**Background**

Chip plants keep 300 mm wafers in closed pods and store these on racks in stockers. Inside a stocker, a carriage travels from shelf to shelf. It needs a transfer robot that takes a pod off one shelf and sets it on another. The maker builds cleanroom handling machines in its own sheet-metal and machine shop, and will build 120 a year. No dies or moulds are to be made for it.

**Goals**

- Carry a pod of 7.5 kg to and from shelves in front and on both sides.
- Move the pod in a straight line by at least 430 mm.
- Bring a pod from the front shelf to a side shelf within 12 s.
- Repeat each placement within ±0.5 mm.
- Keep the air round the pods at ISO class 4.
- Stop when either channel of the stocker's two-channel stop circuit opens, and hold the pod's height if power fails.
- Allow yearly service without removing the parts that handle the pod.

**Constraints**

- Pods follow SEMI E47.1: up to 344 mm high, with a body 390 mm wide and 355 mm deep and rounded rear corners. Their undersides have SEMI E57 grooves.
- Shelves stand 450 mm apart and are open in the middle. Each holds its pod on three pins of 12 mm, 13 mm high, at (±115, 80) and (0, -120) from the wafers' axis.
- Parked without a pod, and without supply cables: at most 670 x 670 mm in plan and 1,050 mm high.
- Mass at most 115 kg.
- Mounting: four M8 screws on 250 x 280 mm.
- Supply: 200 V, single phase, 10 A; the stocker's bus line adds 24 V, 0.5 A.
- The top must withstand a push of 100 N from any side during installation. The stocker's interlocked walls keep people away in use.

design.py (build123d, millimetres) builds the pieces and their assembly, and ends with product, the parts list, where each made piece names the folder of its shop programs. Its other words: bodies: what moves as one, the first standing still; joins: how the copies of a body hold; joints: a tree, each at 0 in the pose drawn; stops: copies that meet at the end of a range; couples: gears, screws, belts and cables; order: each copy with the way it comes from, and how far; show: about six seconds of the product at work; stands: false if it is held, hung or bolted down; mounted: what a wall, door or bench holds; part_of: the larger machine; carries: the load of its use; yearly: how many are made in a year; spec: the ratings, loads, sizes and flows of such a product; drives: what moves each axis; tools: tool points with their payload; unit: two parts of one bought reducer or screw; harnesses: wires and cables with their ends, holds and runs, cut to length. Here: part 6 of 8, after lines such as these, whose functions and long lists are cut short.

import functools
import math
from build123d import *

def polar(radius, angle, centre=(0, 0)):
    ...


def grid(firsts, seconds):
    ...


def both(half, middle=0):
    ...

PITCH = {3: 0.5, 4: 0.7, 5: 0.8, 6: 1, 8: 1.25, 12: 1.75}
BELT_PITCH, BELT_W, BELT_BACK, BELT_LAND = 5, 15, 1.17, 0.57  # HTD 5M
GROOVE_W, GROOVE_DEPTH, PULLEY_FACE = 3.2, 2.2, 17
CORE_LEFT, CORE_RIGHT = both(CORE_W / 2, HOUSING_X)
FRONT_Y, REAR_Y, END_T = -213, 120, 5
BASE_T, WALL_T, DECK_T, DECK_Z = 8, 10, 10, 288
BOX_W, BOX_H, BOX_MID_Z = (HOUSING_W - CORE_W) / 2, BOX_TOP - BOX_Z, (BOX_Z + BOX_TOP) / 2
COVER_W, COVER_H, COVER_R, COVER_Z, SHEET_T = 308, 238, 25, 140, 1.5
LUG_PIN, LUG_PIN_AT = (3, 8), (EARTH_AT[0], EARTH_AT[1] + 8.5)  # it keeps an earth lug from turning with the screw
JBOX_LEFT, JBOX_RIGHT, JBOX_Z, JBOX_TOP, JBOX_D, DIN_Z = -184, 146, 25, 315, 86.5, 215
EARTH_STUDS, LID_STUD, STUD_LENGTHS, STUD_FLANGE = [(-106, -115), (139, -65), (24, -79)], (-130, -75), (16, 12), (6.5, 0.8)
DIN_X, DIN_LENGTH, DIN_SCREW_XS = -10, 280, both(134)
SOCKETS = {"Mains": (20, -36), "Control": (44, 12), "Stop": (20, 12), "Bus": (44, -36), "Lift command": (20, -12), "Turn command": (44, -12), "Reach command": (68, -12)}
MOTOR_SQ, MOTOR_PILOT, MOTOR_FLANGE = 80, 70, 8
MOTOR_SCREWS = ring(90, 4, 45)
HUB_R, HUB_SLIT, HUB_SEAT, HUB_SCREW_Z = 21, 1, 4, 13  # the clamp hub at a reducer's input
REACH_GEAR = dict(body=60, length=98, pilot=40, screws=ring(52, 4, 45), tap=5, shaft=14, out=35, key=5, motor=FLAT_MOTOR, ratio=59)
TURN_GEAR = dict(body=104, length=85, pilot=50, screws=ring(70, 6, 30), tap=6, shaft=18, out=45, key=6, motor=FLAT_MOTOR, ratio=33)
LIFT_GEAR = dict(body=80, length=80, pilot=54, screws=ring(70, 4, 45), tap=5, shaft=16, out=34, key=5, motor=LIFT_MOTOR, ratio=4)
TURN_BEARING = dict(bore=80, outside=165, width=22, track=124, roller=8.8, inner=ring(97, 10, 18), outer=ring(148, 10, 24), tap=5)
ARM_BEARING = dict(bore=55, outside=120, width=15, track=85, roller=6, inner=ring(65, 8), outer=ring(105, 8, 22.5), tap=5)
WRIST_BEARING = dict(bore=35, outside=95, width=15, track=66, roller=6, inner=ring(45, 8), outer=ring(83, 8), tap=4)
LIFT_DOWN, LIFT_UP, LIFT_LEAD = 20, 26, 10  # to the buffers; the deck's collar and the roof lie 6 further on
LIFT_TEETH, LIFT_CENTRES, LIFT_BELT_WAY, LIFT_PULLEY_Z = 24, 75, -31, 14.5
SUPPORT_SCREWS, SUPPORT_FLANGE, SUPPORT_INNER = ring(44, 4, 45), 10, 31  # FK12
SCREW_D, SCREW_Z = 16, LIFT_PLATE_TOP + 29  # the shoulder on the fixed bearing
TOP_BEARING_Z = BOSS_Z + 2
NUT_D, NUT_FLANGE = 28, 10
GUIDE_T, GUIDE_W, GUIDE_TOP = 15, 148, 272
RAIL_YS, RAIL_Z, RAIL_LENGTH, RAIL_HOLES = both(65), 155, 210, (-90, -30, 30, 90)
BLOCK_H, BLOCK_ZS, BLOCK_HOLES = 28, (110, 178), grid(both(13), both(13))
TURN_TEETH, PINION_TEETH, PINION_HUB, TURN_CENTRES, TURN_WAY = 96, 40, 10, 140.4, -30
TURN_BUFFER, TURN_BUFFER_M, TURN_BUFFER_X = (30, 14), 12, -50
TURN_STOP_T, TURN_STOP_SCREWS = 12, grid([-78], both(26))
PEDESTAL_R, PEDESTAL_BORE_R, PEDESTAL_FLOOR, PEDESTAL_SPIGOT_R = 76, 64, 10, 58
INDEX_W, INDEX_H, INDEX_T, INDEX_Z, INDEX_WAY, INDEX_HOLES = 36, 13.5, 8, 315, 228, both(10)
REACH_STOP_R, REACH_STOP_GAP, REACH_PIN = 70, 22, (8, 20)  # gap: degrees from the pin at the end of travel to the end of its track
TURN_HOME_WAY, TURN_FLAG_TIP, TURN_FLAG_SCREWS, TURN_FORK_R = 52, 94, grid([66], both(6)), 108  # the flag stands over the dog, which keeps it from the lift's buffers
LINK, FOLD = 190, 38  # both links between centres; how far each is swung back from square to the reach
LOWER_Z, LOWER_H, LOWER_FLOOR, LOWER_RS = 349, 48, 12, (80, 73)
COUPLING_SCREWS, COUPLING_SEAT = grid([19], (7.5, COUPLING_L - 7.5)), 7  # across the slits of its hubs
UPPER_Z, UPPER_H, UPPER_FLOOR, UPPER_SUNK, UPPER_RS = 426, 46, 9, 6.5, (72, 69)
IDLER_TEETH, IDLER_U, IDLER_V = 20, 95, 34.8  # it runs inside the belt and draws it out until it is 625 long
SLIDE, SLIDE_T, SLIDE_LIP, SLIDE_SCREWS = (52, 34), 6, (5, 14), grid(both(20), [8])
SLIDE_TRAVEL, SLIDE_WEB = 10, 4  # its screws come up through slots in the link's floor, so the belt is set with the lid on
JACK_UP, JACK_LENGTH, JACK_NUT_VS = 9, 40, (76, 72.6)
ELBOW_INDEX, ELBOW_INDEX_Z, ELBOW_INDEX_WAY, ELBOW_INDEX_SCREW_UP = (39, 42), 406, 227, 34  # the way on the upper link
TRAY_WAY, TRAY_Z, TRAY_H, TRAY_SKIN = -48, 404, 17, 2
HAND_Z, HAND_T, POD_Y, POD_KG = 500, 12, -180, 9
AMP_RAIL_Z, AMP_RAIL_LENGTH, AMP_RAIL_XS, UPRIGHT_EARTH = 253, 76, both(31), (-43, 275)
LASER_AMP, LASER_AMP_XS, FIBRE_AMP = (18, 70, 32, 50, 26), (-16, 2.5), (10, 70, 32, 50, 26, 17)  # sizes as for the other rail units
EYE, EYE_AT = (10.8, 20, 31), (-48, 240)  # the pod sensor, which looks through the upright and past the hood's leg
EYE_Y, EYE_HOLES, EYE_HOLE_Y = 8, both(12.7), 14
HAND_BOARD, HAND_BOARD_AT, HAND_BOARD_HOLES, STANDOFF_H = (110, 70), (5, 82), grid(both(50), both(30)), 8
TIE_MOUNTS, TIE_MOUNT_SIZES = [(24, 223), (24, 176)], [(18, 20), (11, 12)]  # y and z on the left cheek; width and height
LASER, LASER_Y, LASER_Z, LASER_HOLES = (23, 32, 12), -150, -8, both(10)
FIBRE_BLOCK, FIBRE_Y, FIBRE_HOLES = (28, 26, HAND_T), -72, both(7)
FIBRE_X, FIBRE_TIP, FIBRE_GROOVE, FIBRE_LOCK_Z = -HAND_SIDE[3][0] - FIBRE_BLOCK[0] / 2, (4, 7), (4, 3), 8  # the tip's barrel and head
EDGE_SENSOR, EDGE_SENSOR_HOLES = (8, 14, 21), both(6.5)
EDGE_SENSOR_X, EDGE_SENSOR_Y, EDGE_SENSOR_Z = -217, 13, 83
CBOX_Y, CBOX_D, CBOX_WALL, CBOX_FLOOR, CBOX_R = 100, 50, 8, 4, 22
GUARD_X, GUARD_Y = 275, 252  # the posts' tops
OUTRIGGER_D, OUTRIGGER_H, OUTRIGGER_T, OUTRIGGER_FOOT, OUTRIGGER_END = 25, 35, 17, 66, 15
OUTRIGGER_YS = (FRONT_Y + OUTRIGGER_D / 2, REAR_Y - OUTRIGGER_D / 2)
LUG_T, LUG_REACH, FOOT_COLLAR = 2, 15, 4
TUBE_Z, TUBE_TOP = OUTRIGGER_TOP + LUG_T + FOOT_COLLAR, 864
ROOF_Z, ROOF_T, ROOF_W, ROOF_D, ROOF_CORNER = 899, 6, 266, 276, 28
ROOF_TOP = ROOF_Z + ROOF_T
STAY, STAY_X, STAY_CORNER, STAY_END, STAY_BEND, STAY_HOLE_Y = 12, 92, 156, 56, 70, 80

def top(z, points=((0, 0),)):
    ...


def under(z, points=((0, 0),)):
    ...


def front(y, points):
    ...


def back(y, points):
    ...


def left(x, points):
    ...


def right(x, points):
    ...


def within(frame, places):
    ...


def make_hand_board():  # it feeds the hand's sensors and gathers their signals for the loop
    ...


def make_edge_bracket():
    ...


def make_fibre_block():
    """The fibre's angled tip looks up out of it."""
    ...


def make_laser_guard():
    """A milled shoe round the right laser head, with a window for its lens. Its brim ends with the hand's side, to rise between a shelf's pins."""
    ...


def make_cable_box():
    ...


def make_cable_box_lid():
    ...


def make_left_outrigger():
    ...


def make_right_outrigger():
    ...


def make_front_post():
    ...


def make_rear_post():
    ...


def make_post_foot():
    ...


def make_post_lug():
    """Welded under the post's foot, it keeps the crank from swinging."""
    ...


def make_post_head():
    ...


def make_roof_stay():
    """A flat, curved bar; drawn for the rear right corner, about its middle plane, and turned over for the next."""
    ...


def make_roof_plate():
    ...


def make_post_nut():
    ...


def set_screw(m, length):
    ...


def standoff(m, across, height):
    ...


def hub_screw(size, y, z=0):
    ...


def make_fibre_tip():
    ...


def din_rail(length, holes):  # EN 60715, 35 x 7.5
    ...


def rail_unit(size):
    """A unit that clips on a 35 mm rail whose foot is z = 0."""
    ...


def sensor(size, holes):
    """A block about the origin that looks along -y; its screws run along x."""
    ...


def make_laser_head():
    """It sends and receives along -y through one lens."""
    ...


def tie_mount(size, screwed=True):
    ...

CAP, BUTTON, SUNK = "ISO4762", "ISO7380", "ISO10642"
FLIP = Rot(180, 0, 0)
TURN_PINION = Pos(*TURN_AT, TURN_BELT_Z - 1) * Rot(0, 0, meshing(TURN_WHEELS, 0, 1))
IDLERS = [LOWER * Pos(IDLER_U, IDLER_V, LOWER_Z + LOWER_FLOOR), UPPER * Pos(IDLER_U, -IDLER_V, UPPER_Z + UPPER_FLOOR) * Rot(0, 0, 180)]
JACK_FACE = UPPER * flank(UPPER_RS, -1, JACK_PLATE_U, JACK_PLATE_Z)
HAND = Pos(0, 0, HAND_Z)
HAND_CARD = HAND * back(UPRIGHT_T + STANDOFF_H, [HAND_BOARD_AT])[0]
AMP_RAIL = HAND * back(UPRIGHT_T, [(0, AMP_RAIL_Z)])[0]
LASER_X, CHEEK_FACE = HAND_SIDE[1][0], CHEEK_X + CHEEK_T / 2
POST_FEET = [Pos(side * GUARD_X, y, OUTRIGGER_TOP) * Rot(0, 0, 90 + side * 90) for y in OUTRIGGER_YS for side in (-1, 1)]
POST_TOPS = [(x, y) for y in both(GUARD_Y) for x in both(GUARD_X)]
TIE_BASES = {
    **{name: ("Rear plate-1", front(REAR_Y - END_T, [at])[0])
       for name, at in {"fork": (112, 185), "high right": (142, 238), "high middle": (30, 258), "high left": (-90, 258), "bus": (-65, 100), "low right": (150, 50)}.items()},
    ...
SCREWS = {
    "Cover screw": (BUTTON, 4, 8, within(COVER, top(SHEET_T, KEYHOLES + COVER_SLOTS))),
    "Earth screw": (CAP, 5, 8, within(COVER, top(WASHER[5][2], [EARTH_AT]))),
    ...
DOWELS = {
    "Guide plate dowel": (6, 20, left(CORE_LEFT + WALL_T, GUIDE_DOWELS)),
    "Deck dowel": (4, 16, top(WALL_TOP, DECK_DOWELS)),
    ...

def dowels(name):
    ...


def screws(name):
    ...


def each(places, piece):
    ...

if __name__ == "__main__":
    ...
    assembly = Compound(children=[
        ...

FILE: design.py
        HAND * Pos(EYE_AT[0], EYE_Y + EYE[1] / 2, EYE_AT[1]) * sensor(EYE, grid([EYE_HOLE_Y - EYE[1] / 2], EYE_HOLES)),  # Pod sensor-1
        AMP_RAIL * din_rail(AMP_RAIL_LENGTH, AMP_RAIL_XS),  # Amplifier rail-1
        *each([AMP_RAIL * Pos(x, 0, 0) for x in LASER_AMP_XS], rail_unit(LASER_AMP)),  # Laser amplifier
        AMP_RAIL * Pos(FIBRE_AMP[5], 0, 0) * rail_unit(FIBRE_AMP),  # Fibre amplifier-1
        *each(within(HAND_CARD, top(-STANDOFF_H, HAND_BOARD_HOLES)), standoff(3, 5.5, STANDOFF_H)),  # Board standoff
        HAND_CARD * make_hand_board(),  # Hand board-1
        HAND * make_edge_bracket(),  # Edge bracket-1
        HAND * Pos(EDGE_SENSOR_X - EDGE_SENSOR[0] / 2, EDGE_SENSOR_Y, EDGE_SENSOR_Z) * sensor(EDGE_SENSOR, grid([0], EDGE_SENSOR_HOLES)),  # Edge sensor-1
        *each([HAND * Pos(x, LASER_Y, LASER_Z) * Rot(0, over, 0) for x, over in zip(both(LASER_X + LASER[0] / 2), (180, 0))], make_laser_head()),  # Laser head
        HAND * Pos(LASER_X, LASER_Y, LASER_Z) * make_laser_guard(),  # Laser guard-1
        HAND * Pos(0, 0, -HAND_T) * make_fibre_block(),  # Fibre block-1
        HAND * Pos(FIBRE_X, FIBRE_Y, -HAND_T) * make_fibre_tip(),  # Fibre tip-1
        HAND * left(FIBRE_X - FIBRE_TIP[0] / 2 - 8, [(FIBRE_Y, FIBRE_LOCK_Z - HAND_T)])[0] * set_screw(3, 8),  # Fibre tip set screw-1
        HAND * left(-CHEEK_FACE, TIE_MOUNTS)[0] * tie_mount(TIE_MOUNT_SIZES[0]),  # Large tie mount-1
        HAND * left(-CHEEK_FACE, TIE_MOUNTS)[1] * tie_mount(TIE_MOUNT_SIZES[1]),  # Small tie mount-1
        HAND * Pos(0, CBOX_Y, 0) * make_cable_box(),  # Cable box-1
        HAND * Pos(0, CBOX_Y, 0) * make_cable_box_lid(),  # Cable box lid-1

        *each([foot * Pos(0, 0, -OUTRIGGER_H) for foot in POST_FEET[::2]], make_left_outrigger()),  # Left outrigger
        *each([foot * Pos(0, 0, -OUTRIGGER_H) for foot in POST_FEET[1::2]], make_right_outrigger()),  # Right outrigger
        *each(POST_FEET, make_post_lug()),  # Post lug
        *each([foot * Pos(0, 0, LUG_T) for foot in POST_FEET], make_post_foot()),  # Post foot
        *each([foot * Pos(0, 0, -OUTRIGGER_T) * FLIP for foot in POST_FEET], make_post_nut()),  # Post nut
        *each(top(TUBE_Z, grid(both(GUARD_X), OUTRIGGER_YS[:1])), make_front_post()),  # Front post
        *each(top(TUBE_Z, grid(both(GUARD_X), OUTRIGGER_YS[1:])), make_rear_post()),  # Rear post
        *each(top(TUBE_TOP, POST_TOPS), make_post_head()),  # Post head
        *each([Pos(0, 0, ROOF_TOP + STAY / 2) * turn for turn in (Rot(0, 0, 180), FLIP, Rot(0, 180, 0), Pos())], make_roof_stay()),  # Roof stay
        Pos(0, 0, ROOF_Z) * make_roof_plate(),  # Roof plate-1

        *dowels("Guide plate dowel"),  # Guide plate dowel
        *dowels("Deck dowel"),  # Deck dowel
        *dowels("Carriage dowel"),  # Carriage dowel
        *dowels("Shoulder pulley dowel"),  # Shoulder pulley dowel
        *dowels("Drive disc dowel"),  # Drive disc dowel
        *dowels("Elbow post dowel"),  # Elbow post dowel
        *dowels("Upright dowel"),  # Upright dowel
        *dowels("Tray arm dowel"),  # Tray arm dowel
        *dowels("Roof dowel"),  # Roof dowel
        *screws("Cover screw"),  # Cover screw
        *screws("Earth screw"),  # Earth screw
        *screws("Interface board screw"),  # Interface board screw
        *screws("Switch bracket screw"),  # Switch bracket screw
        *screws("Cover switch screw"),  # Cover switch screw
        *screws("Side bracket screw"),  # Side bracket screw
        *screws("Side switch screw"),  # Side switch screw
        *screws("Lift flag screw"),  # Lift flag screw
        *screws("Lift bracket screw"),  # Lift bracket screw
        *screws("Lift sensor screw"),  # Lift sensor screw
        *screws("Turn flag screw"),  # Turn flag screw
        *screws("Turn bracket screw"),  # Turn bracket screw
        *screws("Turn sensor screw"),  # Turn sensor screw
        *screws("Side cover screw"),  # Side cover screw
        *screws("Deck screw"),  # Deck screw
        *screws("Collar screw"),  # Collar screw
        *screws("Bearing plate screw"),  # Bearing plate screw
        *screws("Boss screw"),  # Boss screw
        *screws("Fan screw"),  # Fan screw
        *screws("Filter screw"),  # Filter screw
        *screws("Servo drive screw"),  # Servo drive screw
        *screws("Saddle screw"),  # Saddle screw
        *screws("Tie bar screw"),  # Tie bar screw
        *screws("DIN rail screw"),  # DIN rail screw
        *screws("Junction lid screw"),  # Junction lid screw
        *screws("Pillar screw"),  # Pillar screw
        *screws("Lift plate screw"),  # Lift plate screw
        *screws("Support screw"),  # Support screw
        *screws("Lift reducer screw"),  # Lift reducer screw
        *screws("Lift eccentric screw"),  # Lift eccentric screw
        *screws("Lift hub screw"),  # Lift hub screw
        *screws("Lift motor screw"),  # Lift motor screw
        *screws("Guide plate screw"),  # Guide plate screw
        *screws("Rail screw"),  # Rail screw
        *screws("Lift stop screw"),  # Lift stop screw
        *screws("Block screw"),  # Block screw
        *screws("Carriage screw"),  # Carriage screw
        *screws("Gusset back screw"),  # Gusset back screw
        *screws("Gusset top screw"),  # Gusset top screw
        *screws("Ball nut screw"),  # Ball nut screw
        *screws("Turn bearing screw"),  # Turn bearing screw
        *screws("Turn plate screw"),  # Turn plate screw
        *screws("Turn eccentric screw"),  # Turn eccentric screw
        *screws("Turn reducer screw"),  # Turn reducer screw
        *screws("Turn hub screw"),  # Turn hub screw
        *screws("Turn motor screw"),  # Turn motor screw
        *screws("Turn stop screw"),  # Turn stop screw
        *screws("Turn dog screw"),  # Turn dog screw
        *screws("Pedestal screw"),  # Pedestal screw
        *screws("Reach reducer screw"),  # Reach reducer screw
        *screws("Reach hub screw"),  # Reach hub screw
        *screws("Reach motor screw"),  # Reach motor screw
        *screws("Lower coupling screw"),  # Lower coupling screw
        *screws("Upper coupling screw"),  # Upper coupling screw
        *screws("Head screw"),  # Head screw
        *screws("Shoulder bearing screw"),  # Shoulder bearing screw
        *screws("Shoulder pulley screw"),  # Shoulder pulley screw
        *screws("Shoulder band screw"),  # Shoulder band screw
        *screws("Turntable block screw"),  # Turntable block screw
        *screws("Tray arm screw"),  # Tray arm screw
        *screws("Input unit screw"),  # Input unit screw
        *screws("Tray screw"),  # Tray screw
        *screws("Tray board screw"),  # Tray board screw
        *screws("Reach sensor screw"),  # Reach sensor screw
        *screws("Reach flag screw"),  # Reach flag screw
        *screws("Tray cover screw"),  # Tray cover screw
        *screws("Ramp screw"),  # Ramp screw
        *screws("Lower clamp screw"),  # Lower clamp screw
        *screws("Lower link screw"),  # Lower link screw
        *screws("Shoulder shaft screw"),  # Shoulder shaft screw
        *screws("Drive disc screw"),  # Drive disc screw
        *screws("Elbow post screw"),  # Elbow post screw
        *screws("Lower slide screw"),  # Lower slide screw
        *screws("Elbow bearing long screw"),  # Elbow bearing long screw
        *screws("Elbow bearing short screw"),  # Elbow bearing short screw
        *screws("Elbow band screw"),  # Elbow band screw
        *screws("Lower lid screw"),  # Lower lid screw
        *screws("Elbow pulley screw"),  # Elbow pulley screw
        *screws("Upper link screw"),  # Upper link screw
        *screws("Upper slide screw"),  # Upper slide screw
        *screws("Jack plate screw"),  # Jack plate screw
        *screws("Elbow block screw"),  # Elbow block screw
        *screws("Wrist bearing screw"),  # Wrist bearing screw
        *screws("Wrist seat screw"),  # Wrist seat screw
        *screws("Wrist cover screw"),  # Wrist cover screw
        *screws("Upper lid screw"),  # Upper lid screw
        *screws("Wrist pulley screw"),  # Wrist pulley screw
        *screws("Hand screw"),  # Hand screw
        *screws("Wrist cap screw"),  # Wrist cap screw
        *screws("Pod pin screw"),  # Pod pin screw
        *screws("Seat switch screw"),  # Seat switch screw
        *screws("Hand earth screw"),  # Hand earth screw
        *screws("Upright screw"),  # Upright screw
        *screws("Cheek foot screw"),  # Cheek foot screw
        *screws("Cheek front screw"),  # Cheek front screw
        *screws("Foot plate long screw"),  # Foot plate long screw
        *screws("Foot plate short screw"),  # Foot plate short screw
        *screws("Pad bar screw"),  # Pad bar screw
        *screws("Pad screw"),  # Pad screw
        *screws("Hood screw"),  # Hood screw
        *screws("Hood pin screw"),  # Hood pin screw
        *screws("Reflector screw"),  # Reflector screw
        *screws("Eye bracket screw"),  # Eye bracket screw
        *screws("Pod sensor screw"),  # Pod sensor screw
        *screws("Hand board screw"),  # Hand board screw
        *screws("Amplifier rail screw"),  # Amplifier rail screw
        *screws("Edge bracket screw"),  # Edge bracket screw
        *screws("Edge sensor screw"),  # Edge sensor screw
        *screws("Left laser screw"),  # Left laser screw
        *screws("Right laser screw"),  # Right laser screw
        *screws("Fibre block screw"),  # Fibre block screw
        *screws("Tie mount screw"),  # Tie mount screw
        *screws("Cable box screw"),  # Cable box screw
        *screws("Cable box lid screw"),  # Cable box lid screw
        *screws("Upper clamp screw"),  # Upper clamp screw
        *screws("Upright cover screw"),  # Upright cover screw
        *screws("Outrigger screw"),  # Outrigger screw
        *screws("Lug screw"),  # Lug screw
        *screws("Stay screw"),  # Stay screw
        *screws("Roof screw"),  # Roof screw
    ])


# ================================================================ product
ALUMINIUM, SHEET_ALUMINIUM, STEEL, SHEET_STEEL, STAINLESS = "aluminium 6061-T6", "aluminium 5052-H32", "mild steel S235", "steel DC01", "stainless steel 304"
BLACK, BLACK_ANODISED, BRIGHT, POLISHED, YELLOW_ZINC = "#171816 paint", "#141517 anodised", "anodised aluminium", "stainless steel", "#c2b46e zinc, yellow passivated"

MADE = {
    (STEEL, BLACK): "Base plate, Side wall, Front plate, Rear plate, Deck, Rear deck, Bearing plate",
    (SHEET_STEEL, BLACK): "Left side box, Right side box, Side cover, Junction box, Junction lid",
    ("structural steel S355", YELLOW_ZINC): "Pod hood",
    (SHEET_STEEL, YELLOW_ZINC): "Eye bracket, Reach flag",
    (SHEET_ALUMINIUM, BRIGHT): "Service cover, Lower lid, Upper lid, Wrist cover, Wrist cap, Upright cover, Cable box lid, Foot plate, Cable trough, Fan plate",
    (SHEET_ALUMINIUM, BLACK_ANODISED): "Boss cap, Shoulder band, Elbow band, Jack plate",
    (ALUMINIUM, BLACK_ANODISED): "Deck collar, Bearing boss, Pedestal, Turntable head, Turntable rim, Lower link, Elbow seat, Upper link",
    (ALUMINIUM, BRIGHT): "Tie bar, Lift spacer, Lift plate, Motor plate, Guide plate, Lift stop, Slider plate, Gusset, Carriage plate, Turn plate, Turn pulley, Turntable block, Tray saddle, Tray arm, Tray, Tray cover, "
                         "Cable ramp, Shoulder pulley, Drive disc, Elbow pulley, Belt flange, Fixed pulley, Elbow block, Wrist seat, Wrist pulley, Hand, Upright, Left cheek, Right cheek, "
                         "Packing plate, Pad bar, Laser guard, Fibre block, Cable box, Left outrigger, Right outrigger, Roof stay, Roof plate",
    (STAINLESS, POLISHED): "Belt eccentric, Turn dog, Cable post, Turn stop, Shoulder shaft, Idler slide, Elbow post, Wrist shaft, Pod pin, Reflector plate, Edge bracket, "
                           "Post lug, Post foot, Front post, Rear post, Post head, Switch bracket, Side switch bracket, Lift flag, Lift sensor bracket, Turn flag, Turn sensor bracket, Channel cover",
    ("acetal (POM)", "black plastic"): "Pod pad",
    ("rubber PU", "#c8862a rubber"): "Reach buffer",
    ("PA6 cast", "#4a72a8 plastic"): "Cable clamp",
    ("PC ESD", "clear"): "Sight window",
    ("brass C360", "brass"): "Hood pin",
    ("FR4", "green plastic"): "Tray board, Hand board, Interface board",
}
COPIES = {
    2: "Side wall, Side cover, Fan plate, Fan frame, Fan rotor, Fan guard, Small servo drive, Guide rail, Lift stop, Gusset, Reach buffer, Idler slide, Idler stud, "
       "Idler roller, Jack stud, Jack nut, Pod pad, Laser amplifier, Laser head, Left outrigger, Right outrigger, Front post, Rear post, Outlet filter, Home sensor, Earth terminal, Rail end stop, "
       "Seat switch, Seat switch plunger, Channel cover, Sight window, Tie bar, Light pipe, Side switch bracket",
    3: "Pod pin, Belt eccentric, Encoder battery, Earth stud, Cover switch, Cover switch plunger, Command socket",
    4: "Bearing plate washer, Boss washer, Lid standoff, Board standoff, Guide block, Cable clamp, Post lug, Post foot, Post nut, Post head, Roof stay, "
       "Interface standoff, Wall grommet, Box grommet, Turn plate washer, Slide washer, Earth nut, Lug nut",
    5: "Terminal bridge",
    6: "Lift spacer, Lift plate washer, Lift buffer",
    7: "Cable saddle, Socket nut",
    8: "Terminal, Fan washer, Wrist pulley washer",
    len(TIE_BASES): "Tie base",
}
COUNT = {name: count for count, names in COPIES.items() for name in names.split(", ")} | {name: len(row[-1]) for name, row in (SCREWS | DOWELS).items()}
UP, DOWN, LEFT, RIGHT, FRONT, BACK = [0, 0, 1], [0, 0, -1], [-1, 0, 0], [1, 0, 0], [0, -1, 0], [0, 1, 0]


def copies(names):
    """A name without a number stands for all its copies."""
    return [copy for name in names.split(", ") for copy in ([name] if name[-1].isdigit() else [f"{name}-{k + 1}" for k in range(COUNT.get(name, 1))])]


def spot(place, along=0):
    return [round(v, 3) + 0 for v in (place * Pos(0, 0, along)).position]


def outward(place, length=1):
    return [round(length * v, 5) + 0 for v in place.z_axis.direction]


def level(angle, length=1):
    return [*polar(length, angle), 0]


def threads(places, m, depth, male=False, pitch=None):
    return [{"male": male, "d": m, "pitch": pitch or PITCH[m], "from": spot(place), "to": spot(place, -depth)} for place in places]


def bought(what, material, finish, grams, tapped=None, **more):
    return {"bought": what, "material": material, "finish": finish, "grams": grams, **({"threads": tapped} if tapped else {}), **more}


def bearing_pieces(name, size, tapped, grams, kind=""):
    what = f"bolted crossed roller bearing {size['bore']} x {size['outside']} x {size['width']}{kind}"
    holes = threads(top(size["width"], size[tapped]), size["tap"], size["width"])
    return {f"{name} bearing {which} ring": bought(what, "bearing steel", "ground steel", mass, holes if which == tapped else None) for which, mass in zip(("outer", "inner"), grams)}


def drive_pieces(name, gear, reducer, motor, grams):
    holes = threads(top(0, gear["screws"]), gear["tap"], 14) + threads(under(-gear["length"], MOTOR_SCREWS), 6, 12)
    return {
        f"{name} reducer case": bought(reducer, "steel and aluminium", "grey paint", grams[0], holes),
        f"{name} reducer shaft": bought(reducer, "alloy steel 42CrMo4", "steel", grams[1]),
        f"{name} reducer hub": bought(reducer, "steel", "steel", 170, threads(hub_screw(gear, -HUB_SLIT / 2), 5, 10)),
        f"{name} motor case": bought(motor, "aluminium and steel", "black paint", grams[2]),
        f"{name} motor shaft": bought(motor, "steel C45", "steel", grams[3]),
    }


def belt_piece(length):
    return bought(f"timing belt round-tooth 5 mm, {BELT_W} wide, polyurethane with steel cords, endless, {length} long, {length // BELT_PITCH} teeth", "rubber PU", "black rubber", round(0.07 * length), flexible=True)


def pulley_piece(teeth, bore, grams, outside, z):
    return bought(f"timing pulley HTD 5M, {teeth} teeth, {BELT_W} mm belt, bore {bore}, keyway", "aluminium 6061", "aluminium", grams, threads(right(outside, [(0, z)]), 4, outside - bore / 2 - 2.7))


def socket_piece(kind):
    return bought(f"circular connector M12, {kind}, panel, front mount, M16 thread", "brass", "nickel", 20, threads(top(0), 16, 10, True, 1.5))


def electric(what, grams, finish="light grey plastic"):
    return bought(what, "PA6-GF30 V0", finish, grams)


def put(names, way=None, travel=30, **more):
    return [{"put": [names] if names[0] == "@" else copies(names), **({"from": way, "travel": travel} if way else {}), **more}]


def one_by_one(names, way, travel=30):
    return [step for copy in copies(names) for step in put(copy, way, travel)]


def fasten(names, depth=0):
    """A step for each set of screws that go in the same way, down a hole of this depth."""
    steps = []
    for name in names.split(", "):
        *_, length, places = SCREWS[name]
        ways = {}
        for copy, place in zip(copies(name), places):
            ways.setdefault(tuple(outward(place)), []).append(copy)
        steps += [{"put": together, "from": list(way), "travel": length + depth + 1} for way, together in ways.items()]
    return steps


def fasten_round(names, way, depth=0):
    """Screws with little room over their holes: they come in sideways, from that way."""
    kind = names.split("-")[0]
    *_, length, places = SCREWS[kind]
    return [{"put": [copy], "path": [outward(place, length + depth + 1), way]} for copy, place in zip(copies(kind), places) if copy in copies(names)]


def drive_in(name):
    _, length, places = DOWELS[name]
    return put(name, outward(places[0]), length + 1)


def from_sides(name):
    """Screws that come in through the side boxes' openings."""
    inner_first = sorted(zip(copies(name), SCREWS[name][3]), key=lambda pair: abs(pair[1].position.X))
    return [{"put": [copy], "path": [outward(place, 40), [math.copysign(BOX_W, place.position.X), 0, 0]]} for copy, place in inner_first]


def fan_and_filter(number, out):
    """They go in after the drives, as they do when the filter is changed."""
    washers, fan_screws, filter_screws = [", ".join(copies(name)[4 * number - 4:4 * number]) for name in ("Fan washer", "Fan screw", "Filter screw")]
    fan = put(f"Fan plate-{number}") + put(f"Fan frame-{number}, Fan rotor-{number}", UP) + put(f"Fan guard-{number}", UP) + put(washers, UP) + put(fan_screws, UP, 31)
    return (group(f"fan {number}", fan) + put(f"Outlet filter-{number}", path=[[0, 0, 30], [out, 0, 0]]) + put(f"@fan {number}", path=[[0, 0, 6], [out, 0, 0]])
            + [step for copy in copies(filter_screws) for step in put(copy, path=[[0, 0, 65], [out, 0, 0]])])


def bases_on(names):
    return ", ".join(TIE_COPIES[name] for name, (copy, _) in TIE_BASES.items() if copy in copies(names))


def stick(on):
    """The tie bases on these copies, the lowest and deepest first."""
    bases = sorted((place.position.Z, place.position.Y, name) for name, (copy, place) in TIE_BASES.items() if copy in copies(on))
    return [step for *_, name in bases for step in put(TIE_COPIES[name], path=way_out(TIE_BASES[name][1]))]


def way_out(place):
    """From the face of a wall: up out of the housing's core, sideways out of a side box, or straight back out of junction box or upright."""
    x, y, z = place.position
    if y > REAR_Y or z > HAND_Z:
        return [outward(place, 3), [0, 150, 0]]
    if CORE_LEFT < x < CORE_RIGHT:
        return [outward(place, 30)] if outward(place) in (UP, DOWN) else [outward(place, 3), [0, 0, DECK_Z]]
    return [outward(place, 40), [math.copysign(BOX_W, x), 0, (BOX_MID_Z - z) / 2]]


def group(name, steps):
    return [{"group": name, "steps": steps}]


def geared_motor(name, way):
    return (put(f"{name} reducer case, {name} reducer shaft, {name} reducer hub") + put(f"{name} motor case, {name} motor shaft", way, 40)
            + fasten(f"{name} hub screw", MOTOR_SQ / 2) + fasten(f"{name} motor screw"))


def tensioner(number, link):
    """The slide lies under the belt already. The nut draws it out, and its two screws then clamp it."""
    out = outward(IDLERS[number - 1] * Rot(-90, 0, 0))
    return (put(f"Idler stud-{number}, Idler roller-{number}", UP, 40) + put(f"Jack stud-{number}", out, JACK_LENGTH) + put(f"Jack nut-{number}", out)
            + put(f"Slide washer-{2 * number - 1}, Slide washer-{2 * number}", DOWN, 10) + fasten(f"{link} slide screw", (LOWER_FLOOR, UPPER_FLOOR)[number - 1] - SLIDE_WEB))


def hinge(name, on, moves, at, **more):
    return {"name": name, "type": "hinge", "on": on, "moves": moves, "at": list(at), "axis": UP, **more}


BALL_SCREW = f"ball screw and nut {SCREW_D} x {LIFT_LEAD}, thread {TOP_BEARING_Z - SCREW_Z} long, 10.8 kN"
GUIDE = f"profile rail and carriage 15, standard, {RAIL_LENGTH} long, 11.4 kN"
SUPPORT = "flanged screw support with a preloaded pair of angular contact bearings, bore 12, flange 54, pilot 36"
FAN = "brushless motor and high-pressure axial fan 80 x 80 x 25, 24 V 5.8 W, 7400 rpm, 175 Pa"
IDLER = f"toothed idler HTD 5M, {IDLER_TEETH} teeth, one flange, on ball bearings, stud M6"
INTERLOCK = "door interlock switch with a lead, plunger, 2 NO, 24 V 1 A"
SEATING = "optical plunger switch with a lead, 28 x 12 x 8, 0.5 N, PNP 24 V"
SMALL_MOTOR = "flat AC servo motor 80 flange, 0.2 kW, 3000 rpm, 200 V, absolute encoder"
POSTS = list(zip(copies("Front post, Rear post"), copies("Post foot"), copies("Post lug"), copies("Post head")))
RAIL_UNITS = "Control breaker, Breaker, Contactor, Power supply, Safety relay, Bus output unit, Bus end unit, Terminal, Earth terminal, Rail end stop"
TIE_COPIES = dict(zip(TIE_BASES, copies("Tie base")))
SOCKET_KINDS = "Mains socket, Control socket, Stop socket, Bus socket, Command socket"
SOCKET_COPIES = dict(zip(SOCKETS, copies(SOCKET_KINDS)))
STAY_PINS = dict(zip(copies("Roof stay"), copies("Roof dowel")))
PRESSED_PINS = {"Guide plate-1": "Guide plate dowel", "Side wall-1": "Deck dowel-1", "Side wall-2": "Deck dowel-2", "Carriage plate-1": "Carriage dowel",
                "Turntable head-1": "Shoulder pulley dowel, Tray arm dowel", **STAY_PINS,
                "Shoulder shaft-1": "Drive disc dowel-1", "Lower link-1": "Reach pin, Drive disc dowel-2, Elbow post dowel", "Hand-1": "Upright dowel", "Front plate-1": "Lug pin"}

PIECES = {
    **{name: {"folder": name.lower().replace(" ", "_"), "material": material, "finish": finish} for (material, finish), names in MADE.items() for name in names.split(", ")},
    **{name: {"bought": f"{standard} M{m}x{length}", "finish": POLISHED} for name, (standard, m, length, _) in SCREWS.items()},
    **{name: {"bought": f"ISO2338 {d}x{length}"} for name, (d, length, _) in DOWELS.items()},
    "Earth washer": {"bought": "ISO7089 M5", "finish": POLISHED},
    "Pillar screw": {"bought": f"{BUTTON} M4x8", "finish": YELLOW_ZINC},
    "Fan washer": {"bought": "ISO7089 M3", "finish": POLISHED},
    "Slide washer": {"bought": "ISO7089 M4", "finish": POLISHED},
    "Wrist pulley washer": bought("heavy washer DIN 7349 M4, 4.3 x 12 x 1.6", STAINLESS, POLISHED, 1.2),
    "Lift plate washer": {"bought": "ISO7089 M6", "finish": POLISHED},
    "Boss washer": {"bought": "ISO7089 M5", "finish": POLISHED},
    "Turn plate washer": {"bought": "ISO7089 M6", "finish": POLISHED},
    "Bearing plate washer": {"bought": "ISO7089 M8", "finish": POLISHED},
    "Jack nut": {"bought": "ISO4032 M5", "finish": POLISHED},
    "Jack stud": {"bought": f"ISO4026 M5x{JACK_LENGTH}", "finish": POLISHED},
    "Earth nut": {"bought": "ISO4032 M5", "finish": POLISHED},
    "Lug nut": {"bought": "ISO4032 M5", "finish": POLISHED},
    "Post nut": {"bought": "DIN1587 M8", "finish": POLISHED},
    "Reach pin": {"bought": f"ISO2338 {REACH_PIN[0]}x{REACH_PIN[1]}"},
    "Lug pin": {"bought": f"ISO2338 {LUG_PIN[0]}x{LUG_PIN[1]}", "finish": POLISHED},
    "Lift pinion set screw": {"bought": "ISO4026 M4x6"},
    "Screw pulley set screw": {"bought": "ISO4026 M4x8"},
    "Fibre tip set screw": {"bought": "ISO4026 M3x8"},
    "Turn pinion set screw": {"bought": "ISO4026 M4x8"},
    "Top bearing outer ring": {"bought": "BEARING 6000"},
    "Top bearing inner ring": {"bought": "BEARING 6000"},
    **{name: bought(f"weld stud ISO 13918 PT M5 x {length}", STEEL, "copper", 0.16 * length, threads(top(length), 5, length - STUD_FLANGE[1], True))
       for name, length in zip(("Earth stud", "Lid stud"), STUD_LENGTHS)},
    "Screw key": bought("parallel key DIN 6885 A 3 x 3 x 14", "steel C45", "steel", 1),
    "Post key": bought("parallel key DIN 6885 A 6 x 6 x 14", "steel C45", "steel", 4),
    "Shaft key": bought("parallel key DIN 6885 A 6 x 6 x 18", "steel C45", "steel", 5),
    "Coupling": bought("metal bellows coupling 56 x 60, keyed clamp hubs 14 and 20, 30 N m, 45 N m peak", "aluminium and steel", "aluminium", 280, threads(back(-HUB_SLIT / 2, COUPLING_SCREWS), 6, 16)),
    "Post lock nut": bought("precision lock nut M20 x 1, 32 x 10, radial screws", "alloy steel 42CrMo4", "blackened steel", 35, threads(top(10), 20, 10, pitch=1)),
    "Screw lock nut": bought("precision lock nut M12 x 1, 22 x 8, radial screws", "alloy steel 42CrMo4", "blackened steel", 15, threads(top(8), 12, 8, pitch=1)),
    **drive_pieces("Lift", LIFT_GEAR, "planetary servo gearbox 80, ratio 4, 60 N m", "AC servo motor 80 flange, 0.75 kW, 3000 rpm, 200 V, brake, absolute encoder", (1910, 120, 2506, 374)),
    **drive_pieces("Turn", TURN_GEAR, "planetary servo gearbox 104, ratio 33, 110 N m", SMALL_MOTOR, (3200, 195, 1300, 100)),
    **drive_pieces("Reach", REACH_GEAR, "cycloidal reducer 60, ratio 59, 44 N m", SMALL_MOTOR, (1270, 120, 1300, 100)),
    **bearing_pieces("Turn", TURN_BEARING, "inner", (1479, 1121)),
    **bearing_pieces("Shoulder", ARM_BEARING, "outer", (650, 350), ", outer ring tapped"),
    **bearing_pieces("Elbow", ARM_BEARING, "inner", (631, 369)),
    **bearing_pieces("Wrist", WRIST_BEARING, "inner", (371, 249)),
    "Ball screw": bought(BALL_SCREW, "bearing steel", "bright steel", 390, threads(top(1 - SUPPORT_INNER), 12, SCREW_Z - SUPPORT_INNER - LIFT_PULLEY_Z - PULLEY_FACE + 1, True, 1)),
    "Ball nut": bought(BALL_SCREW, "bearing steel", "grey steel", 241, threads(front(-24, [(0, -NUT_FLANGE / 2)]), 6, 7)),
    "Screw support": bought(SUPPORT, "steel C45", "blackened steel", 130),
    "Screw support inner": bought(SUPPORT, "bearing steel", "ground steel", 25),
    "Guide rail": bought(GUIDE, "bearing steel", "ground steel", 305),
    "Guide block": bought(GUIDE, "bearing steel", "ground steel", 180, threads(right(BLOCK_H, BLOCK_HOLES), 4, 5)),
    "Lift pinion": pulley_piece(LIFT_TEETH, LIFT_GEAR["shaft"], 45, 16.3, PULLEY_FACE / 2),
    "Screw pulley": pulley_piece(LIFT_TEETH, 10, 40, 16.3, PULLEY_FACE / 2),
    "Turn pinion": pulley_piece(PINION_TEETH, TURN_GEAR["shaft"], 170, 20, 4 - PINION_HUB),
    "Lift belt": belt_piece(270),
    "Turn belt": belt_piece(635),
    "Lower belt": belt_piece(625),
    "Upper belt": belt_piece(625),
    "Idler stud": bought(IDLER, STAINLESS, "steel", 10, threads(top(0), 6, SLIDE_T - 0.5, True)),
    "Idler roller": bought(IDLER, "aluminium 6061", "aluminium", 40),
    "Lift buffer": bought("urethane buffer 20 x 10, 90 Shore A, stud M6", "rubber PU", "#c8862a rubber", 9, threads(top(0), 6, 12, True)),
    "Turn buffer": bought("urethane-covered stop pin 30 x 14, stud M12", "rubber PU", "#c8862a rubber", 35, threads(top(0), TURN_BUFFER_M, TURN_STOP_T, True)),
    "Fan frame": bought(FAN, "pbt, glass-filled", "black plastic", 65),
    "Fan rotor": bought(FAN, "pbt, glass-filled", "dark grey plastic", 45),
    "Fan guard": bought("finger guard for an 80 mm fan", "PA6", "black plastic", 7),
    "Small servo drive": bought("servo drive 0.2 kW, 200 V, 2.1 A, 40 x 168 x 135, two STO inputs, dynamic brake", "PC-ABS V0", "dark grey plastic", 800),
    "Large servo drive": bought("servo drive 0.75 kW, 200 V, 5.5 A, 70 x 168 x 180, two STO inputs, dynamic brake", "PC-ABS V0", "dark grey plastic", 1700),
    "DIN rail": bought(f"top-hat rail 35 x 7.5, {DIN_LENGTH} long", "galvanised steel DX51D", "zinc steel", 100),
    "Amplifier rail": bought(f"top-hat rail 35 x 7.5, {AMP_RAIL_LENGTH} long", "galvanised steel DX51D", "zinc steel", 28),
    "Breaker": electric("compact circuit breaker 2-pole C10 230 V, 17.5 wide", 120),
    "Control breaker": electric("compact circuit breaker 2-pole C2 230 V, 17.5 wide", 120),
    "Contactor": electric("contactor 3-pole 9 A with an NC mirror contact, coil 24 V DC", 130),
    "Power supply": electric("rail power supply 24 V 2.5 A 60 W", 190),
    "Safety relay": electric("low two-channel safety relay, 22.5 x 90 x 70, 24 V, three monitored semiconductor outputs of 1 A, two of them delayed 0.5 s", 150, "yellow plastic"),
    "Bus output unit": electric("serial bus output unit, 8 outputs, 24 V", 70),
    "Bus end unit": electric("serial bus end unit 24 V", 30),
    "Bus input unit": electric("serial bus input unit, 8 inputs, 24 V", 45, "#5c5a50 plastic"),
    "Terminal": electric("rail terminal 2.5 mm2 24 A", 7),
    "Earth terminal": electric("rail terminal 2.5 mm2 24 A, protective earth", 9, "#9fc22e plastic"),
    "Terminal bridge": bought("plug-in bridge for two rail terminals, 24 A", "copper", "red plastic", 1),
    "Rail end stop": bought("snap-on end stop for a 35 mm rail, 6 wide", "PA6", "light grey plastic", 4),
    "Encoder battery": bought("lithium cell ER14250, 3.6 V 1.2 Ah", "steel", "#6b3fa0 plastic", 9),
    "Home sensor": bought("slot photoelectric sensor with a lead, 5 mm gap, dark-on, PNP 24 V", "PBT-GF30", "black plastic", 4),
    "Cover switch": bought(INTERLOCK, "PBT-GF30", "black plastic", 14),
    "Cover switch plunger": bought(INTERLOCK, "acetal (POM)", "red plastic", 1),
    "Outlet filter": bought("mini-pleat HEPA filter H14 in a frame with gaskets, 96 x 112 x 24", "PP", "white plastic", 75),
    "Wall grommet": bought("rubber grommet for a 30 mm hole, 30 x 24, 10 mm panel", "rubber EPDM", "black rubber", 6),
    "Box grommet": bought("rubber grommet for a 30 mm hole, 30 x 24, 6.5 mm panel", "rubber EPDM", "black rubber", 5),
    "Elbow plug": bought("push-in dust cap for a 10 mm hole", "LDPE", "black plastic", 0.4),
    "Light pipe": bought("press-in light pipe with crush ribs, for a 3 mm hole, 7.6 long", "polycarbonate", "clear", 0.07),
    "Grease nipple": bought("grease nipple M6, DIN 71412 A, straight", "steel", "zinc steel", 3.1, threads(top(0), 6, 5.5, True)),
    "Laser amplifier": electric("laser sensor amplifier, PNP 24 V", 60, "black plastic"),
    "Fibre amplifier": electric("fibre-optic sensor amplifier, PNP 24 V", 40, "black plastic"),
    "Fibre tip": bought("angled reflective tip 4 x 12 on a plastic fibre", STAINLESS, "steel", 2),
    "Seat switch": bought(SEATING, "PBT-GF30", "black plastic", 4),
    "Seat switch plunger": bought(SEATING, "acetal (POM)", "white plastic", 0.2),
    "Reach sensor": bought("flat long-range inductive sensor with a lead, 32 x 15 x 7, 8 mm, PNP 24 V", "PBT-GF30", "black plastic", 8),
    "Tray grommet": bought("rubber grommet for a 16 mm hole, 16 x 13, 3 mm panel", "rubber EPDM", "black rubber", 0.6),
    "Lead grommet": bought("rubber grommet for a 6.5 mm hole, 6.5 x 4.5, 14 mm panel", "rubber EPDM", "black rubber", 0.4),
    "Laser head": bought("coaxial laser sensor head 23 x 32 x 12, class 1, 250 mm", "ABS", "black plastic", 18),
    "Pod sensor": bought("narrow-beam photoelectric sensor with background suppression and a lead, 10.8 x 31 x 20, 80 mm, PNP 24 V", "ABS", "black plastic", 13),
    "Edge sensor": bought("photoelectric sensor 8 x 21 x 14, reflex, 800 mm, PNP 24 V", "ABS", "black plastic", 6),
    "Mains socket": socket_piece("S-coded, male, 2 + PE, 630 V 16 A, 1.5 mm2"),
    "Control socket": socket_piece("K-coded, male, 4 + PE, 630 V 12 A, 1.5 mm2"),
    "Stop socket": socket_piece("A-coded, female, 8 poles, 30 V 2 A"),
    "Bus socket": socket_piece("B-coded, male, 4 poles, 60 V 4 A"),
    "Command socket": socket_piece("D-coded, female, 4 poles, Cat5e"),
    "Socket nut": bought("hex lock nut M16x1.5, 19 across flats, 2.8 high", "brass", "nickel", 3, threads(top(2.8), 16, 2.8, pitch=1.5)),
    "Lid standoff": bought("hexagon standoff M4 x 85, male and female", "brass", "nickel", 29, threads(top(0), 4, 6, True) + threads(top(JBOX_D - SHEET_T), 4, 8)),
    "Lid pillar": bought("hexagon standoff M4 x 85, female at both ends", "brass", "nickel", 28, threads(under(0) + top(JBOX_D - SHEET_T), 4, 8)),
    **dict.fromkeys(("Board standoff", "Interface standoff"), bought("hexagon pillar M3 x 8, male and female", "brass", "nickel", 2, threads(top(0), 3, 6, True) + threads(top(STANDOFF_H), 3, 6))),
    "Rating plate": bought("self-adhesive aluminium rating plate 57 x 27", "aluminium", "#8b8f94 paint", 1),
    "Warning plate": bought("self-adhesive aluminium warning plate 80 x 60", "aluminium", "white paint", 4),
    "Arm rating plate": bought("self-adhesive aluminium rating plate 52 x 29", "aluminium", "#a9abb0 paint", 1),
    "Reflector": bought("strip reflector 70 x 13", "acrylic", "#f3ead2 plastic", 2),
    "Cable saddle": bought("screw-on cable tie mount 18 x 8", "PA6", "white plastic", 2),
    "Tie base": bought("self-adhesive cable tie base 19 x 19", "PA6", "white plastic", 1.5),
    "Large tie mount": bought("screw-on cable tie mount 18 x 20", "PA6", "#efe6a6 plastic", 5),
    "Small tie mount": bought("screw-on cable tie mount 11 x 12", "PA6", "#efe6a6 plastic", 1),
}

BODIES = {
    "frame": "Base plate",
    "carriage": "Guide block, Slider plate, Gusset, Carriage plate, Ball nut, Turn bearing outer ring, Turn plate, Turn reducer case, Turn motor case, Turn belt, Turn stop, Turn buffer, "
                "Block screw, Carriage screw, Gusset back screw, Gusset top screw, Ball nut screw, Turn bearing screw, Turn plate screw, Turn reducer screw, Turn motor screw, Turn stop screw, "
                "Carriage dowel, Turn plate washer, Belt eccentric-2, Belt eccentric-3, Turn eccentric screw, "
                "Grease nipple, Lift flag, Lift flag screw, Turn sensor bracket, Turn bracket screw, Home sensor-2, Turn sensor screw, " + bases_on("Carriage plate"),
    "turntable": "Turn bearing inner ring, Turn pulley, Turn dog, Cable post, Pedestal, Turntable head, Turntable rim, Shoulder band, Turntable block, Reach buffer, Reach reducer case, Reach motor case, "
                 "Shoulder bearing inner ring, Shoulder pulley, Tray arm, Bus input unit, Tray, Tray board, Tray cover, Cable ramp, Cable trough, Cable clamp-1, Cable clamp-2, Turn dog screw, Pedestal screw, "
                 "Reach reducer screw, Reach motor screw, Head screw, Shoulder bearing screw, Shoulder pulley screw, Shoulder band screw, Turntable block screw, Tray arm screw, "
                 "Input unit screw, Tray screw, Tray board screw, Tray cover screw, Ramp screw, Lower clamp screw, Turn flag, Turn flag screw, Tray grommet, Reach sensor, Reach sensor screw, "
                 "Shoulder pulley dowel, Light pipe, Tray saddle, Tray arm dowel, " + bases_on("Tray arm, Pedestal"),
    "lower link": "Lower link, Shoulder bearing outer ring, Reach reducer shaft, Reach pin, Shoulder shaft, Shaft key, Coupling, Drive disc, Lower belt, Idler slide-1, Idler stud-1, Jack nut-1, Lower lid, "
                  "Elbow post, Elbow seat, Elbow band, Elbow bearing outer ring, Post key, Fixed pulley, Post lock nut, Lower link screw, Shoulder shaft screw, Drive disc screw, "
                  "Elbow post screw, Lower slide screw, Jack stud-1, Elbow bearing long screw, Elbow bearing short screw, Elbow band screw, Lower lid screw, Reach flag, Reach flag screw, "
                  "Drive disc dowel, Elbow post dowel, Elbow plug, Slide washer-1, Slide washer-2, Lower coupling screw, Upper coupling screw",
    "upper link": "Upper link, Elbow bearing inner ring, Elbow pulley, Belt flange, Upper belt, Idler slide-2, Idler stud-2, Jack nut-2, Jack plate, Arm rating plate, Elbow block, Upper lid, "
                  "Wrist cover, Wrist seat, Wrist bearing outer ring, Elbow pulley screw, Upper link screw, Upper slide screw, Jack stud-2, Jack plate screw, Elbow block screw, "
                  "Wrist bearing screw, Wrist seat screw, Wrist cover screw, Upper lid screw, Slide washer-3, Slide washer-4",
    "pod hand": "Hand, Wrist bearing inner ring, Wrist pulley, Wrist shaft, Pod pin, Upright, Left cheek, Right cheek, Upright cover, Foot plate, Packing plate, Pad bar, Pod pad, Pod hood, "
                "Hood pin, Reflector plate, Reflector, Eye bracket, Pod sensor, Amplifier rail, Laser amplifier, Fibre amplifier, Edge bracket, Edge sensor, Laser head, Laser guard, "
                "Fibre block, Large tie mount, Small tie mount, Cable box, Cable box lid, Cable clamp-3, Cable clamp-4, Wrist pulley washer, Wrist pulley screw, Hand screw, Pod pin screw, Upright screw, "
                "Cheek foot screw, Cheek front screw, Foot plate long screw, Foot plate short screw, Pad bar screw, Pad screw, Hood screw, Hood pin screw, Reflector screw, "
                "Eye bracket screw, Pod sensor screw, Amplifier rail screw, Edge bracket screw, Edge sensor screw, Left laser screw, Right laser screw, Fibre block screw, "
                "Tie mount screw, Cable box screw, Cable box lid screw, Upper clamp screw, Upright cover screw, Board standoff, Hand board, Hand board screw, "
                "Seat switch, Seat switch plunger, Seat switch screw, Channel cover, Lead grommet, Fibre tip, Fibre tip set screw, Hand earth screw, Upright dowel, Wrist cap, Wrist cap screw, Sight window, "
                + bases_on("Upright, Left cheek, Right cheek"),
    "lift screw": "Ball screw, Screw support inner, Screw lock nut, Screw key, Screw pulley, Screw pulley set screw, Top bearing inner ring",
    "lift pinion": "Lift reducer shaft, Lift pinion, Lift pinion set screw",
    "lift rotor": "Lift motor shaft, Lift reducer hub, Lift hub screw",
    "turn pinion": "Turn reducer shaft, Turn pinion, Turn pinion set screw",
    "turn rotor": "Turn motor shaft, Turn reducer hub, Turn hub screw",
    "reach rotor": "Reach motor shaft, Reach reducer hub, Reach hub screw",
    "lower idler": "Idler roller-1",
    "upper idler": "Idler roller-2",
    "left fan": "Fan rotor-1",
    "right fan": "Fan rotor-2",
}

ORDER = [
    # The housing is MIG welded and gets its earth studs by capacitor discharge; then the side walls' tops are milled, their holes are made, and it is coated.
    # Screws and studs of lift, turntable, arm, hand and guard go in with a cleanroom thread-locker.
    *put("Base plate"), *put("Side wall", UP), *put("Front plate", FRONT), *put("Rear plate", BACK), *put("Left side box", LEFT, 130), *put("Right side box", RIGHT, 130), *put("Earth stud", BACK),

    *group("lift gear", geared_motor("Lift", UP)),
    *group("lift drive", [*put("Motor plate"), *put("@lift gear", UP, 40), *fasten("Lift reducer screw"),
                          *put("Lift pinion", DOWN), *put("Lift pinion set screw", BACK, 10), *put("Lift belt", path=[level(LIFT_BELT_WAY, 8), [0, 0, -25]])]),
    # The lock nut is tightened and locked while it stands free under the support.
    *group("ball screw", [*put("Screw support, Screw support inner"), *put("Ball screw, Ball nut", UP, 70), *put("Screw lock nut", DOWN, 40)]),
    *group("screw pulley", put("Screw pulley") + put("Screw pulley set screw", RIGHT, 15)),
    *group("lift screw", [*put("Lift plate"), *put("@ball screw", UP, 40), *fasten_round("Support screw-1, Support screw-4", [60, 0, 0]), *fasten_round("Support screw-2, Support screw-3", [-60, 0, 0]),
                          *put("Screw key", path=[[4, 0, 0], [0, 0, -25]]), *put("@screw pulley", DOWN)]),
    *put("Cable saddle, Tie bar", UP, 290), *fasten("Saddle screw, Tie bar screw"), *stick("Rear plate, Left side box, Right side box, Side wall"),
    *put("Wall grommet-1, Wall grommet-2", path=[[20, 0, 0], [0, 0, DECK_Z]]), *put("Wall grommet-3, Wall grommet-4", path=[[-20, 0, 0], [0, 0, DECK_Z]]),
    *put("Switch bracket", UP, 290), *fasten("Switch bracket screw"), *put("Cover switch-1, Cover switch plunger-1", FRONT, 40), *fasten("Cover switch screw"),
    *put("Lift spacer", UP, 290), *put("@lift drive", UP, 290), *put("@lift screw", UP, 290), *put("Belt eccentric-1", path=[[-10, 0, 0], [0, 0, 290]]), *fasten("Lift eccentric screw"),
    *put("Lift plate washer", UP), *fasten("Lift plate screw"),

    *group("knee", [*put("Carriage plate"), *drive_in("Carriage dowel"), *put("Gusset", DOWN), *fasten("Gusset top screw")]),
    *group("turn drive", [*geared_motor("Turn", DOWN), *put("Turn plate", UP, 50), *fasten("Turn reducer screw")]),
    *group("turn pulley", [*put("Turn pulley"), *put("Turn flag", DOWN), *fasten("Turn flag screw")]),
    *group("turn pinion", [*put("Turn pinion"), *put("Turn belt", path=[level(TURN_WAY, 20), [0, 0, 30]])]),
    *group("reach drive", geared_motor("Reach", DOWN)),

    *group("carriage", [
        *put("Guide plate"), *put("Guide rail", RIGHT), *fasten("Rail screw"), *one_by_one("Guide block", UP, RAIL_LENGTH),
        *put("Lift stop", RIGHT), *fasten("Lift stop screw"), *put("Lift buffer-1, Lift buffer-2, Lift buffer-3", UP, 14), *put("Lift buffer-4, Lift buffer-5, Lift buffer-6", DOWN, 14),
        *put("Slider plate", RIGHT), *fasten("Block screw"), *put("@knee", RIGHT), *fasten("Carriage screw, Gusset back screw", BLOCK_H + GUIDE_T), *put("Lift flag", FRONT), *fasten("Lift flag screw"),
        *put("Lift sensor bracket", FRONT), *fasten("Lift bracket screw"), *put("Home sensor-1", LEFT), *fasten("Lift sensor screw"),
        *put("Turn stop", DOWN), *fasten("Turn stop screw"), *put("Turn buffer", UP),
        *put("Turn bearing outer ring, Turn bearing inner ring", UP, 100), *fasten("Turn bearing screw"), *put("Turn dog", DOWN), *fasten("Turn dog screw"),
        *put("@turn drive", level(TURN_WAY), 130), *put("Turn plate washer, Belt eccentric-2, Belt eccentric-3", UP), *fasten("Turn plate screw, Turn eccentric screw"),
        *put("@turn pulley", UP, 70), *put("@turn pinion", UP, 70), *put("Turn pinion set screw", outward(TURN_PINION * Rot(0, 90, 0)), 40),
        *put("Turn sensor bracket", UP, 90), *fasten("Turn bracket screw"), *put("Home sensor-2", level(TURN_HOME_WAY)), *fasten("Turn sensor screw"), *stick("Carriage plate"),
        *put("Pedestal", UP, 50), *fasten("Pedestal screw"), *put("@reach drive", DOWN, 180), *fasten("Reach reducer screw"), *put("Cable post", DOWN),
        *stick("Pedestal"), *put("Coupling", UP, 70), *fasten_round("Lower coupling screw", [0, 0, 80], 18)]),
    *put("@carriage", UP, 310), *drive_in("Guide plate dowel"), *fasten("Guide plate screw, Ball nut screw"), *put("Grease nipple", FRONT, 80),

    *drive_in("Deck dowel"), *put("Deck", UP, 40), *put("Rear deck", UP, 40), *fasten("Deck screw"), *put("Warning plate", UP), *put("Deck collar", UP), *fasten("Collar screw"),
    *put("Bearing plate", UP), *put("Bearing boss", UP), *put("Top bearing outer ring, Top bearing inner ring", UP), *put("Boss cap", UP), *put("Boss washer", UP), *fasten("Boss screw"),
    *put("Bearing plate washer", UP), *fasten("Bearing plate screw"),
    # The reach harness's five wires stand up out of the pedestal; they are threaded out through the head's port before the head is set down.
    *put("Turntable head", UP), *put("Turntable rim", UP, 45), *fasten("Head screw"), *put("Reach buffer", UP),
    *put("Shoulder bearing inner ring, Shoulder bearing outer ring", UP, 40), *fasten("Shoulder bearing screw"), *put("Shoulder band", UP, 45), *fasten("Shoulder band screw"),
    *put("Turntable block", level(INDEX_WAY), 10), *fasten("Turntable block screw"), *put("Left outrigger, Right outrigger", UP, 10), *fasten("Outrigger screw"),

    *group("lower link", [*put("Lower link"), *put("Reach pin", DOWN), *drive_in("Elbow post dowel"), *put("Elbow post", UP, 45), *fasten("Elbow post screw"), *put("Elbow plug", DOWN)]),
    *put("@lower link", UP), *fasten("Lower link screw"), *drive_in("Shoulder pulley dowel"), *put("Shoulder pulley", UP, 40), *fasten("Shoulder pulley screw"),
    # Each belt of the arm is hung on its outer pulley first, and goes down over the inner one with that joint.
    *group("elbow", [*put("Elbow bearing outer ring, Elbow bearing inner ring"), *put("Elbow pulley", DOWN), *fasten("Elbow pulley screw"),
                     *put("Elbow seat", DOWN, 60), *fasten("Elbow bearing short screw"), *put("Lower belt", DOWN), *put("Belt flange", DOWN)]),
    *put("Idler slide-1", UP, 40), *put("@elbow", UP, 110), *fasten("Elbow bearing long screw"),
    *group("shoulder shaft", put("Shoulder shaft") + put("Shaft key", level(180 - FOLD), 10)), *put("@shoulder shaft", UP, 120), *fasten("Upper coupling screw", PEDESTAL_R),
    *drive_in("Drive disc dowel"), *put("Drive disc", UP), *fasten("Shoulder shaft screw, Drive disc screw"), *tensioner(1, "Lower"),
    *put("Lower lid", UP, 80), *fasten("Lower lid screw"), *put("Reach flag", UP), *fasten("Reach flag screw"), *put("Elbow band", UP, 75), *fasten("Elbow band screw"),

    *drive_in("Tray arm dowel"), *put("Tray saddle", level(TRAY_WAY + 90), 22),
    *group("tray arm", [*put("Tray arm"), *put("Bus input unit", level(TRAY_WAY - 90)), *fasten("Input unit screw"), *put(TIE_COPIES["tray arm"], level(TRAY_WAY + 90))]),
    *put("@tray arm", level(TRAY_WAY + 90)), *fasten("Tray arm screw"), *put("Tray", UP), *fasten("Tray screw"),
    *put("Tray grommet, Reach sensor", UP), *fasten("Reach sensor screw"), *put("Tray board", UP), *fasten("Tray board screw"), *put("Tray cover", UP), *fasten("Tray cover screw"),
    *put("Light pipe", UP, 10), *put("Cable ramp", UP), *fasten("Ramp screw"), *put("Cable trough", UP), *put("Cable clamp-1", UP),

    *put("Upper link", UP, 60), *fasten("Upper link screw"), *put("Post key", path=[level(180 - FOLD, 5), [0, 0, 40]]), *put("Fixed pulley", UP, 35), *put("Post lock nut", UP),
    *put("Jack plate", outward(JACK_FACE), 10), *fasten("Jack plate screw"), *group("wrist pulley", [*put("Wrist pulley"), *put("Upper belt", UP)]),
    *group("wrist", [*put("Wrist seat"), *put("Wrist bearing outer ring, Wrist bearing inner ring", DOWN), *fasten("Wrist bearing screw"), *put("@wrist pulley", DOWN),
                     *put("Wrist pulley washer", DOWN), *fasten("Wrist pulley screw")]),
    *put("Idler slide-2", UP, 40), *put("@wrist", UP, 35), *fasten("Wrist seat screw"), *tensioner(2, "Upper"), *put("Wrist cover", DOWN, 5), *fasten("Wrist cover screw"),
    *put("Upper lid", UP), *fasten("Upper lid screw"), *put("Elbow block", level(FOLD + ELBOW_INDEX_WAY), 10), *fasten("Elbow block screw"), *put("Arm rating plate", outward(JACK_FACE), 10),

    *group("upright", [
        *put("Upright"), *put("Eye bracket", BACK), *fasten("Eye bracket screw"), *put("Pod sensor", BACK), *fasten("Pod sensor screw"),
        *put("Amplifier rail", BACK), *fasten("Amplifier rail screw"), *one_by_one("Laser amplifier, Fibre amplifier", BACK, 45),
        *put("Board standoff", BACK), *put("Hand board", BACK), *fasten("Hand board screw"),
        *put("Left cheek, Right cheek", BACK), *fasten("Cheek front screw"), *stick("Upright, Left cheek, Right cheek"), *fasten("Hand earth screw"),
        *put("Foot plate", FRONT), *fasten("Foot plate long screw, Foot plate short screw"), *put("Lead grommet", FRONT),
        *put("Reflector plate", FRONT), *put("Reflector", FRONT), *fasten("Reflector screw"), *put("Pad bar", FRONT), *fasten("Pad bar screw"), *put("Pod pad", FRONT), *fasten("Pad screw"),
        *put("Packing plate", FRONT), *put("Pod hood", FRONT), *fasten("Hood screw"), *put("Hood pin", DOWN), *fasten("Hood pin screw"),
        *put("Edge bracket", BACK), *fasten("Edge bracket screw"), *put("Edge sensor", LEFT), *fasten("Edge sensor screw"),
        *put("Large tie mount, Small tie mount", LEFT), *fasten("Tie mount screw"), *put("Cable box", RIGHT), *fasten("Cable box screw"), *put("Cable clamp-3", UP)]),
    *group("hand", [
        *put("Hand"), *put("Pod pin", UP), *fasten("Pod pin screw"), *put("Laser head-1", LEFT), *fasten("Left laser screw"),
        *put("Laser head-2", RIGHT), *put("Laser guard", RIGHT, 40), *fasten("Right laser screw"), *put("Fibre block", LEFT), *fasten("Fibre block screw"),
        *put("Fibre tip", DOWN), *put("Fibre tip set screw", LEFT), *put("Seat switch-1, Seat switch plunger-1", UP), *put("Seat switch-2, Seat switch plunger-2", UP), *fasten("Seat switch screw"),
        *drive_in("Upright dowel"), *put("@upright", UP), *fasten("Upright screw, Cheek foot screw"), *put("Channel cover", DOWN)]),
    *put("Wrist shaft", UP), *put("@hand", UP), *fasten("Hand screw"), *put("Wrist cap", UP), *fasten("Wrist cap screw"),
    *put("Cable clamp-2, Cable clamp-4", UP, 10), *fasten("Lower clamp screw, Upper clamp screw"),
    *put("Cable box lid", FRONT), *fasten("Cable box lid screw"),
    *group("upright cover", put("Upright cover") + put("Sight window", FRONT, 150)), *put("@upright cover", path=[[0, 20, 10], [0, 130, 0]]), *fasten("Upright cover screw"),

    *[step for k, out in ((1, -BOX_W), (2, BOX_W)) for step in put(f"Side switch bracket-{k}", path=[[0, 0, 40], [out, 0, 0]])], *from_sides("Side bracket screw"),
    *put("Cover switch-2, Cover switch plunger-2", path=[[0, 0, 40], [-BOX_W, 0, 0]]), *put("Cover switch-3, Cover switch plunger-3", path=[[0, 0, 40], [BOX_W, 0, 0]]),
    *fasten_round("Side switch screw-1, Side switch screw-2", [-60, 0, 40]), *fasten_round("Side switch screw-3, Side switch screw-4", [60, 0, 40]),
    *put("Small servo drive-1", path=[[0, -40, 0], [-120, 0, 0]]), *put("Small servo drive-2", path=[[0, -40, 0], [-120, 0, 0]]),
    *put("Large servo drive", path=[[0, -40, 0], [120, 0, 0]]), *from_sides("Servo drive screw"),
    *[step for k, out in ((1, -120), (2, -120), (3, 120)) for step in put(f"Encoder battery-{k}", path=[[0, -20, 0], [out, 0, 0]])],
    *fan_and_filter(1, -BOX_W), *fan_and_filter(2, BOX_W),
    *group("junction box", [*put("Junction box"), *put(SOCKET_KINDS, RIGHT), *one_by_one("Socket nut", LEFT, 12), *stick("Junction box"), *put("Lid pillar", BACK, 100), *fasten("Pillar screw")]),
    *put("@junction box", BACK), *put("Earth nut-1, Earth nut-2, Earth nut-3", BACK, 100), *put("Lid standoff, Interface standoff, Box grommet", BACK, 100), *put("DIN rail", BACK, 100), *fasten("DIN rail screw"),
    *put("Interface board", BACK, 100), *fasten("Interface board screw"), *one_by_one(RAIL_UNITS, BACK, 100), *put("Terminal bridge", BACK, 60), *put("Lug nut-1, Lug nut-2, Lug nut-3", BACK, 100),
    *group("junction lid", [*put("Junction lid"), *put("Lid stud", FRONT), *put("Earth nut-4", FRONT), *put("Lug nut-4", FRONT)]),
    *put("@junction lid", BACK), *fasten("Junction lid screw"),

    # The posts' ends are TIG welded in.
    *[step for tube, foot, lug, head in POSTS for step in group(tube.lower(), put(tube) + put(foot, DOWN) + put(lug, DOWN) + put(head, UP)) + put("@" + tube.lower(), UP)],
    *put("Post nut", DOWN, 10), *fasten("Lug screw"),
    *[step for stay, pin in STAY_PINS.items() for step in group(stay.lower(), put(stay) + put(pin, DOWN))],
    *group("roof", [*put("Roof plate"), *[step for stay in STAY_PINS for step in put("@" + stay.lower(), UP)], *fasten("Roof screw")]), *put("@roof", UP), *fasten("Stay screw"),

    *put("Side cover-1", LEFT), *put("Side cover-2", RIGHT), *fasten("Side cover screw"),
    *put("Lug pin, Earth washer", FRONT), *fasten("Earth screw"), *put("Service cover", FRONT), *fasten("Cover screw"), *put("Rating plate", FRONT),
]
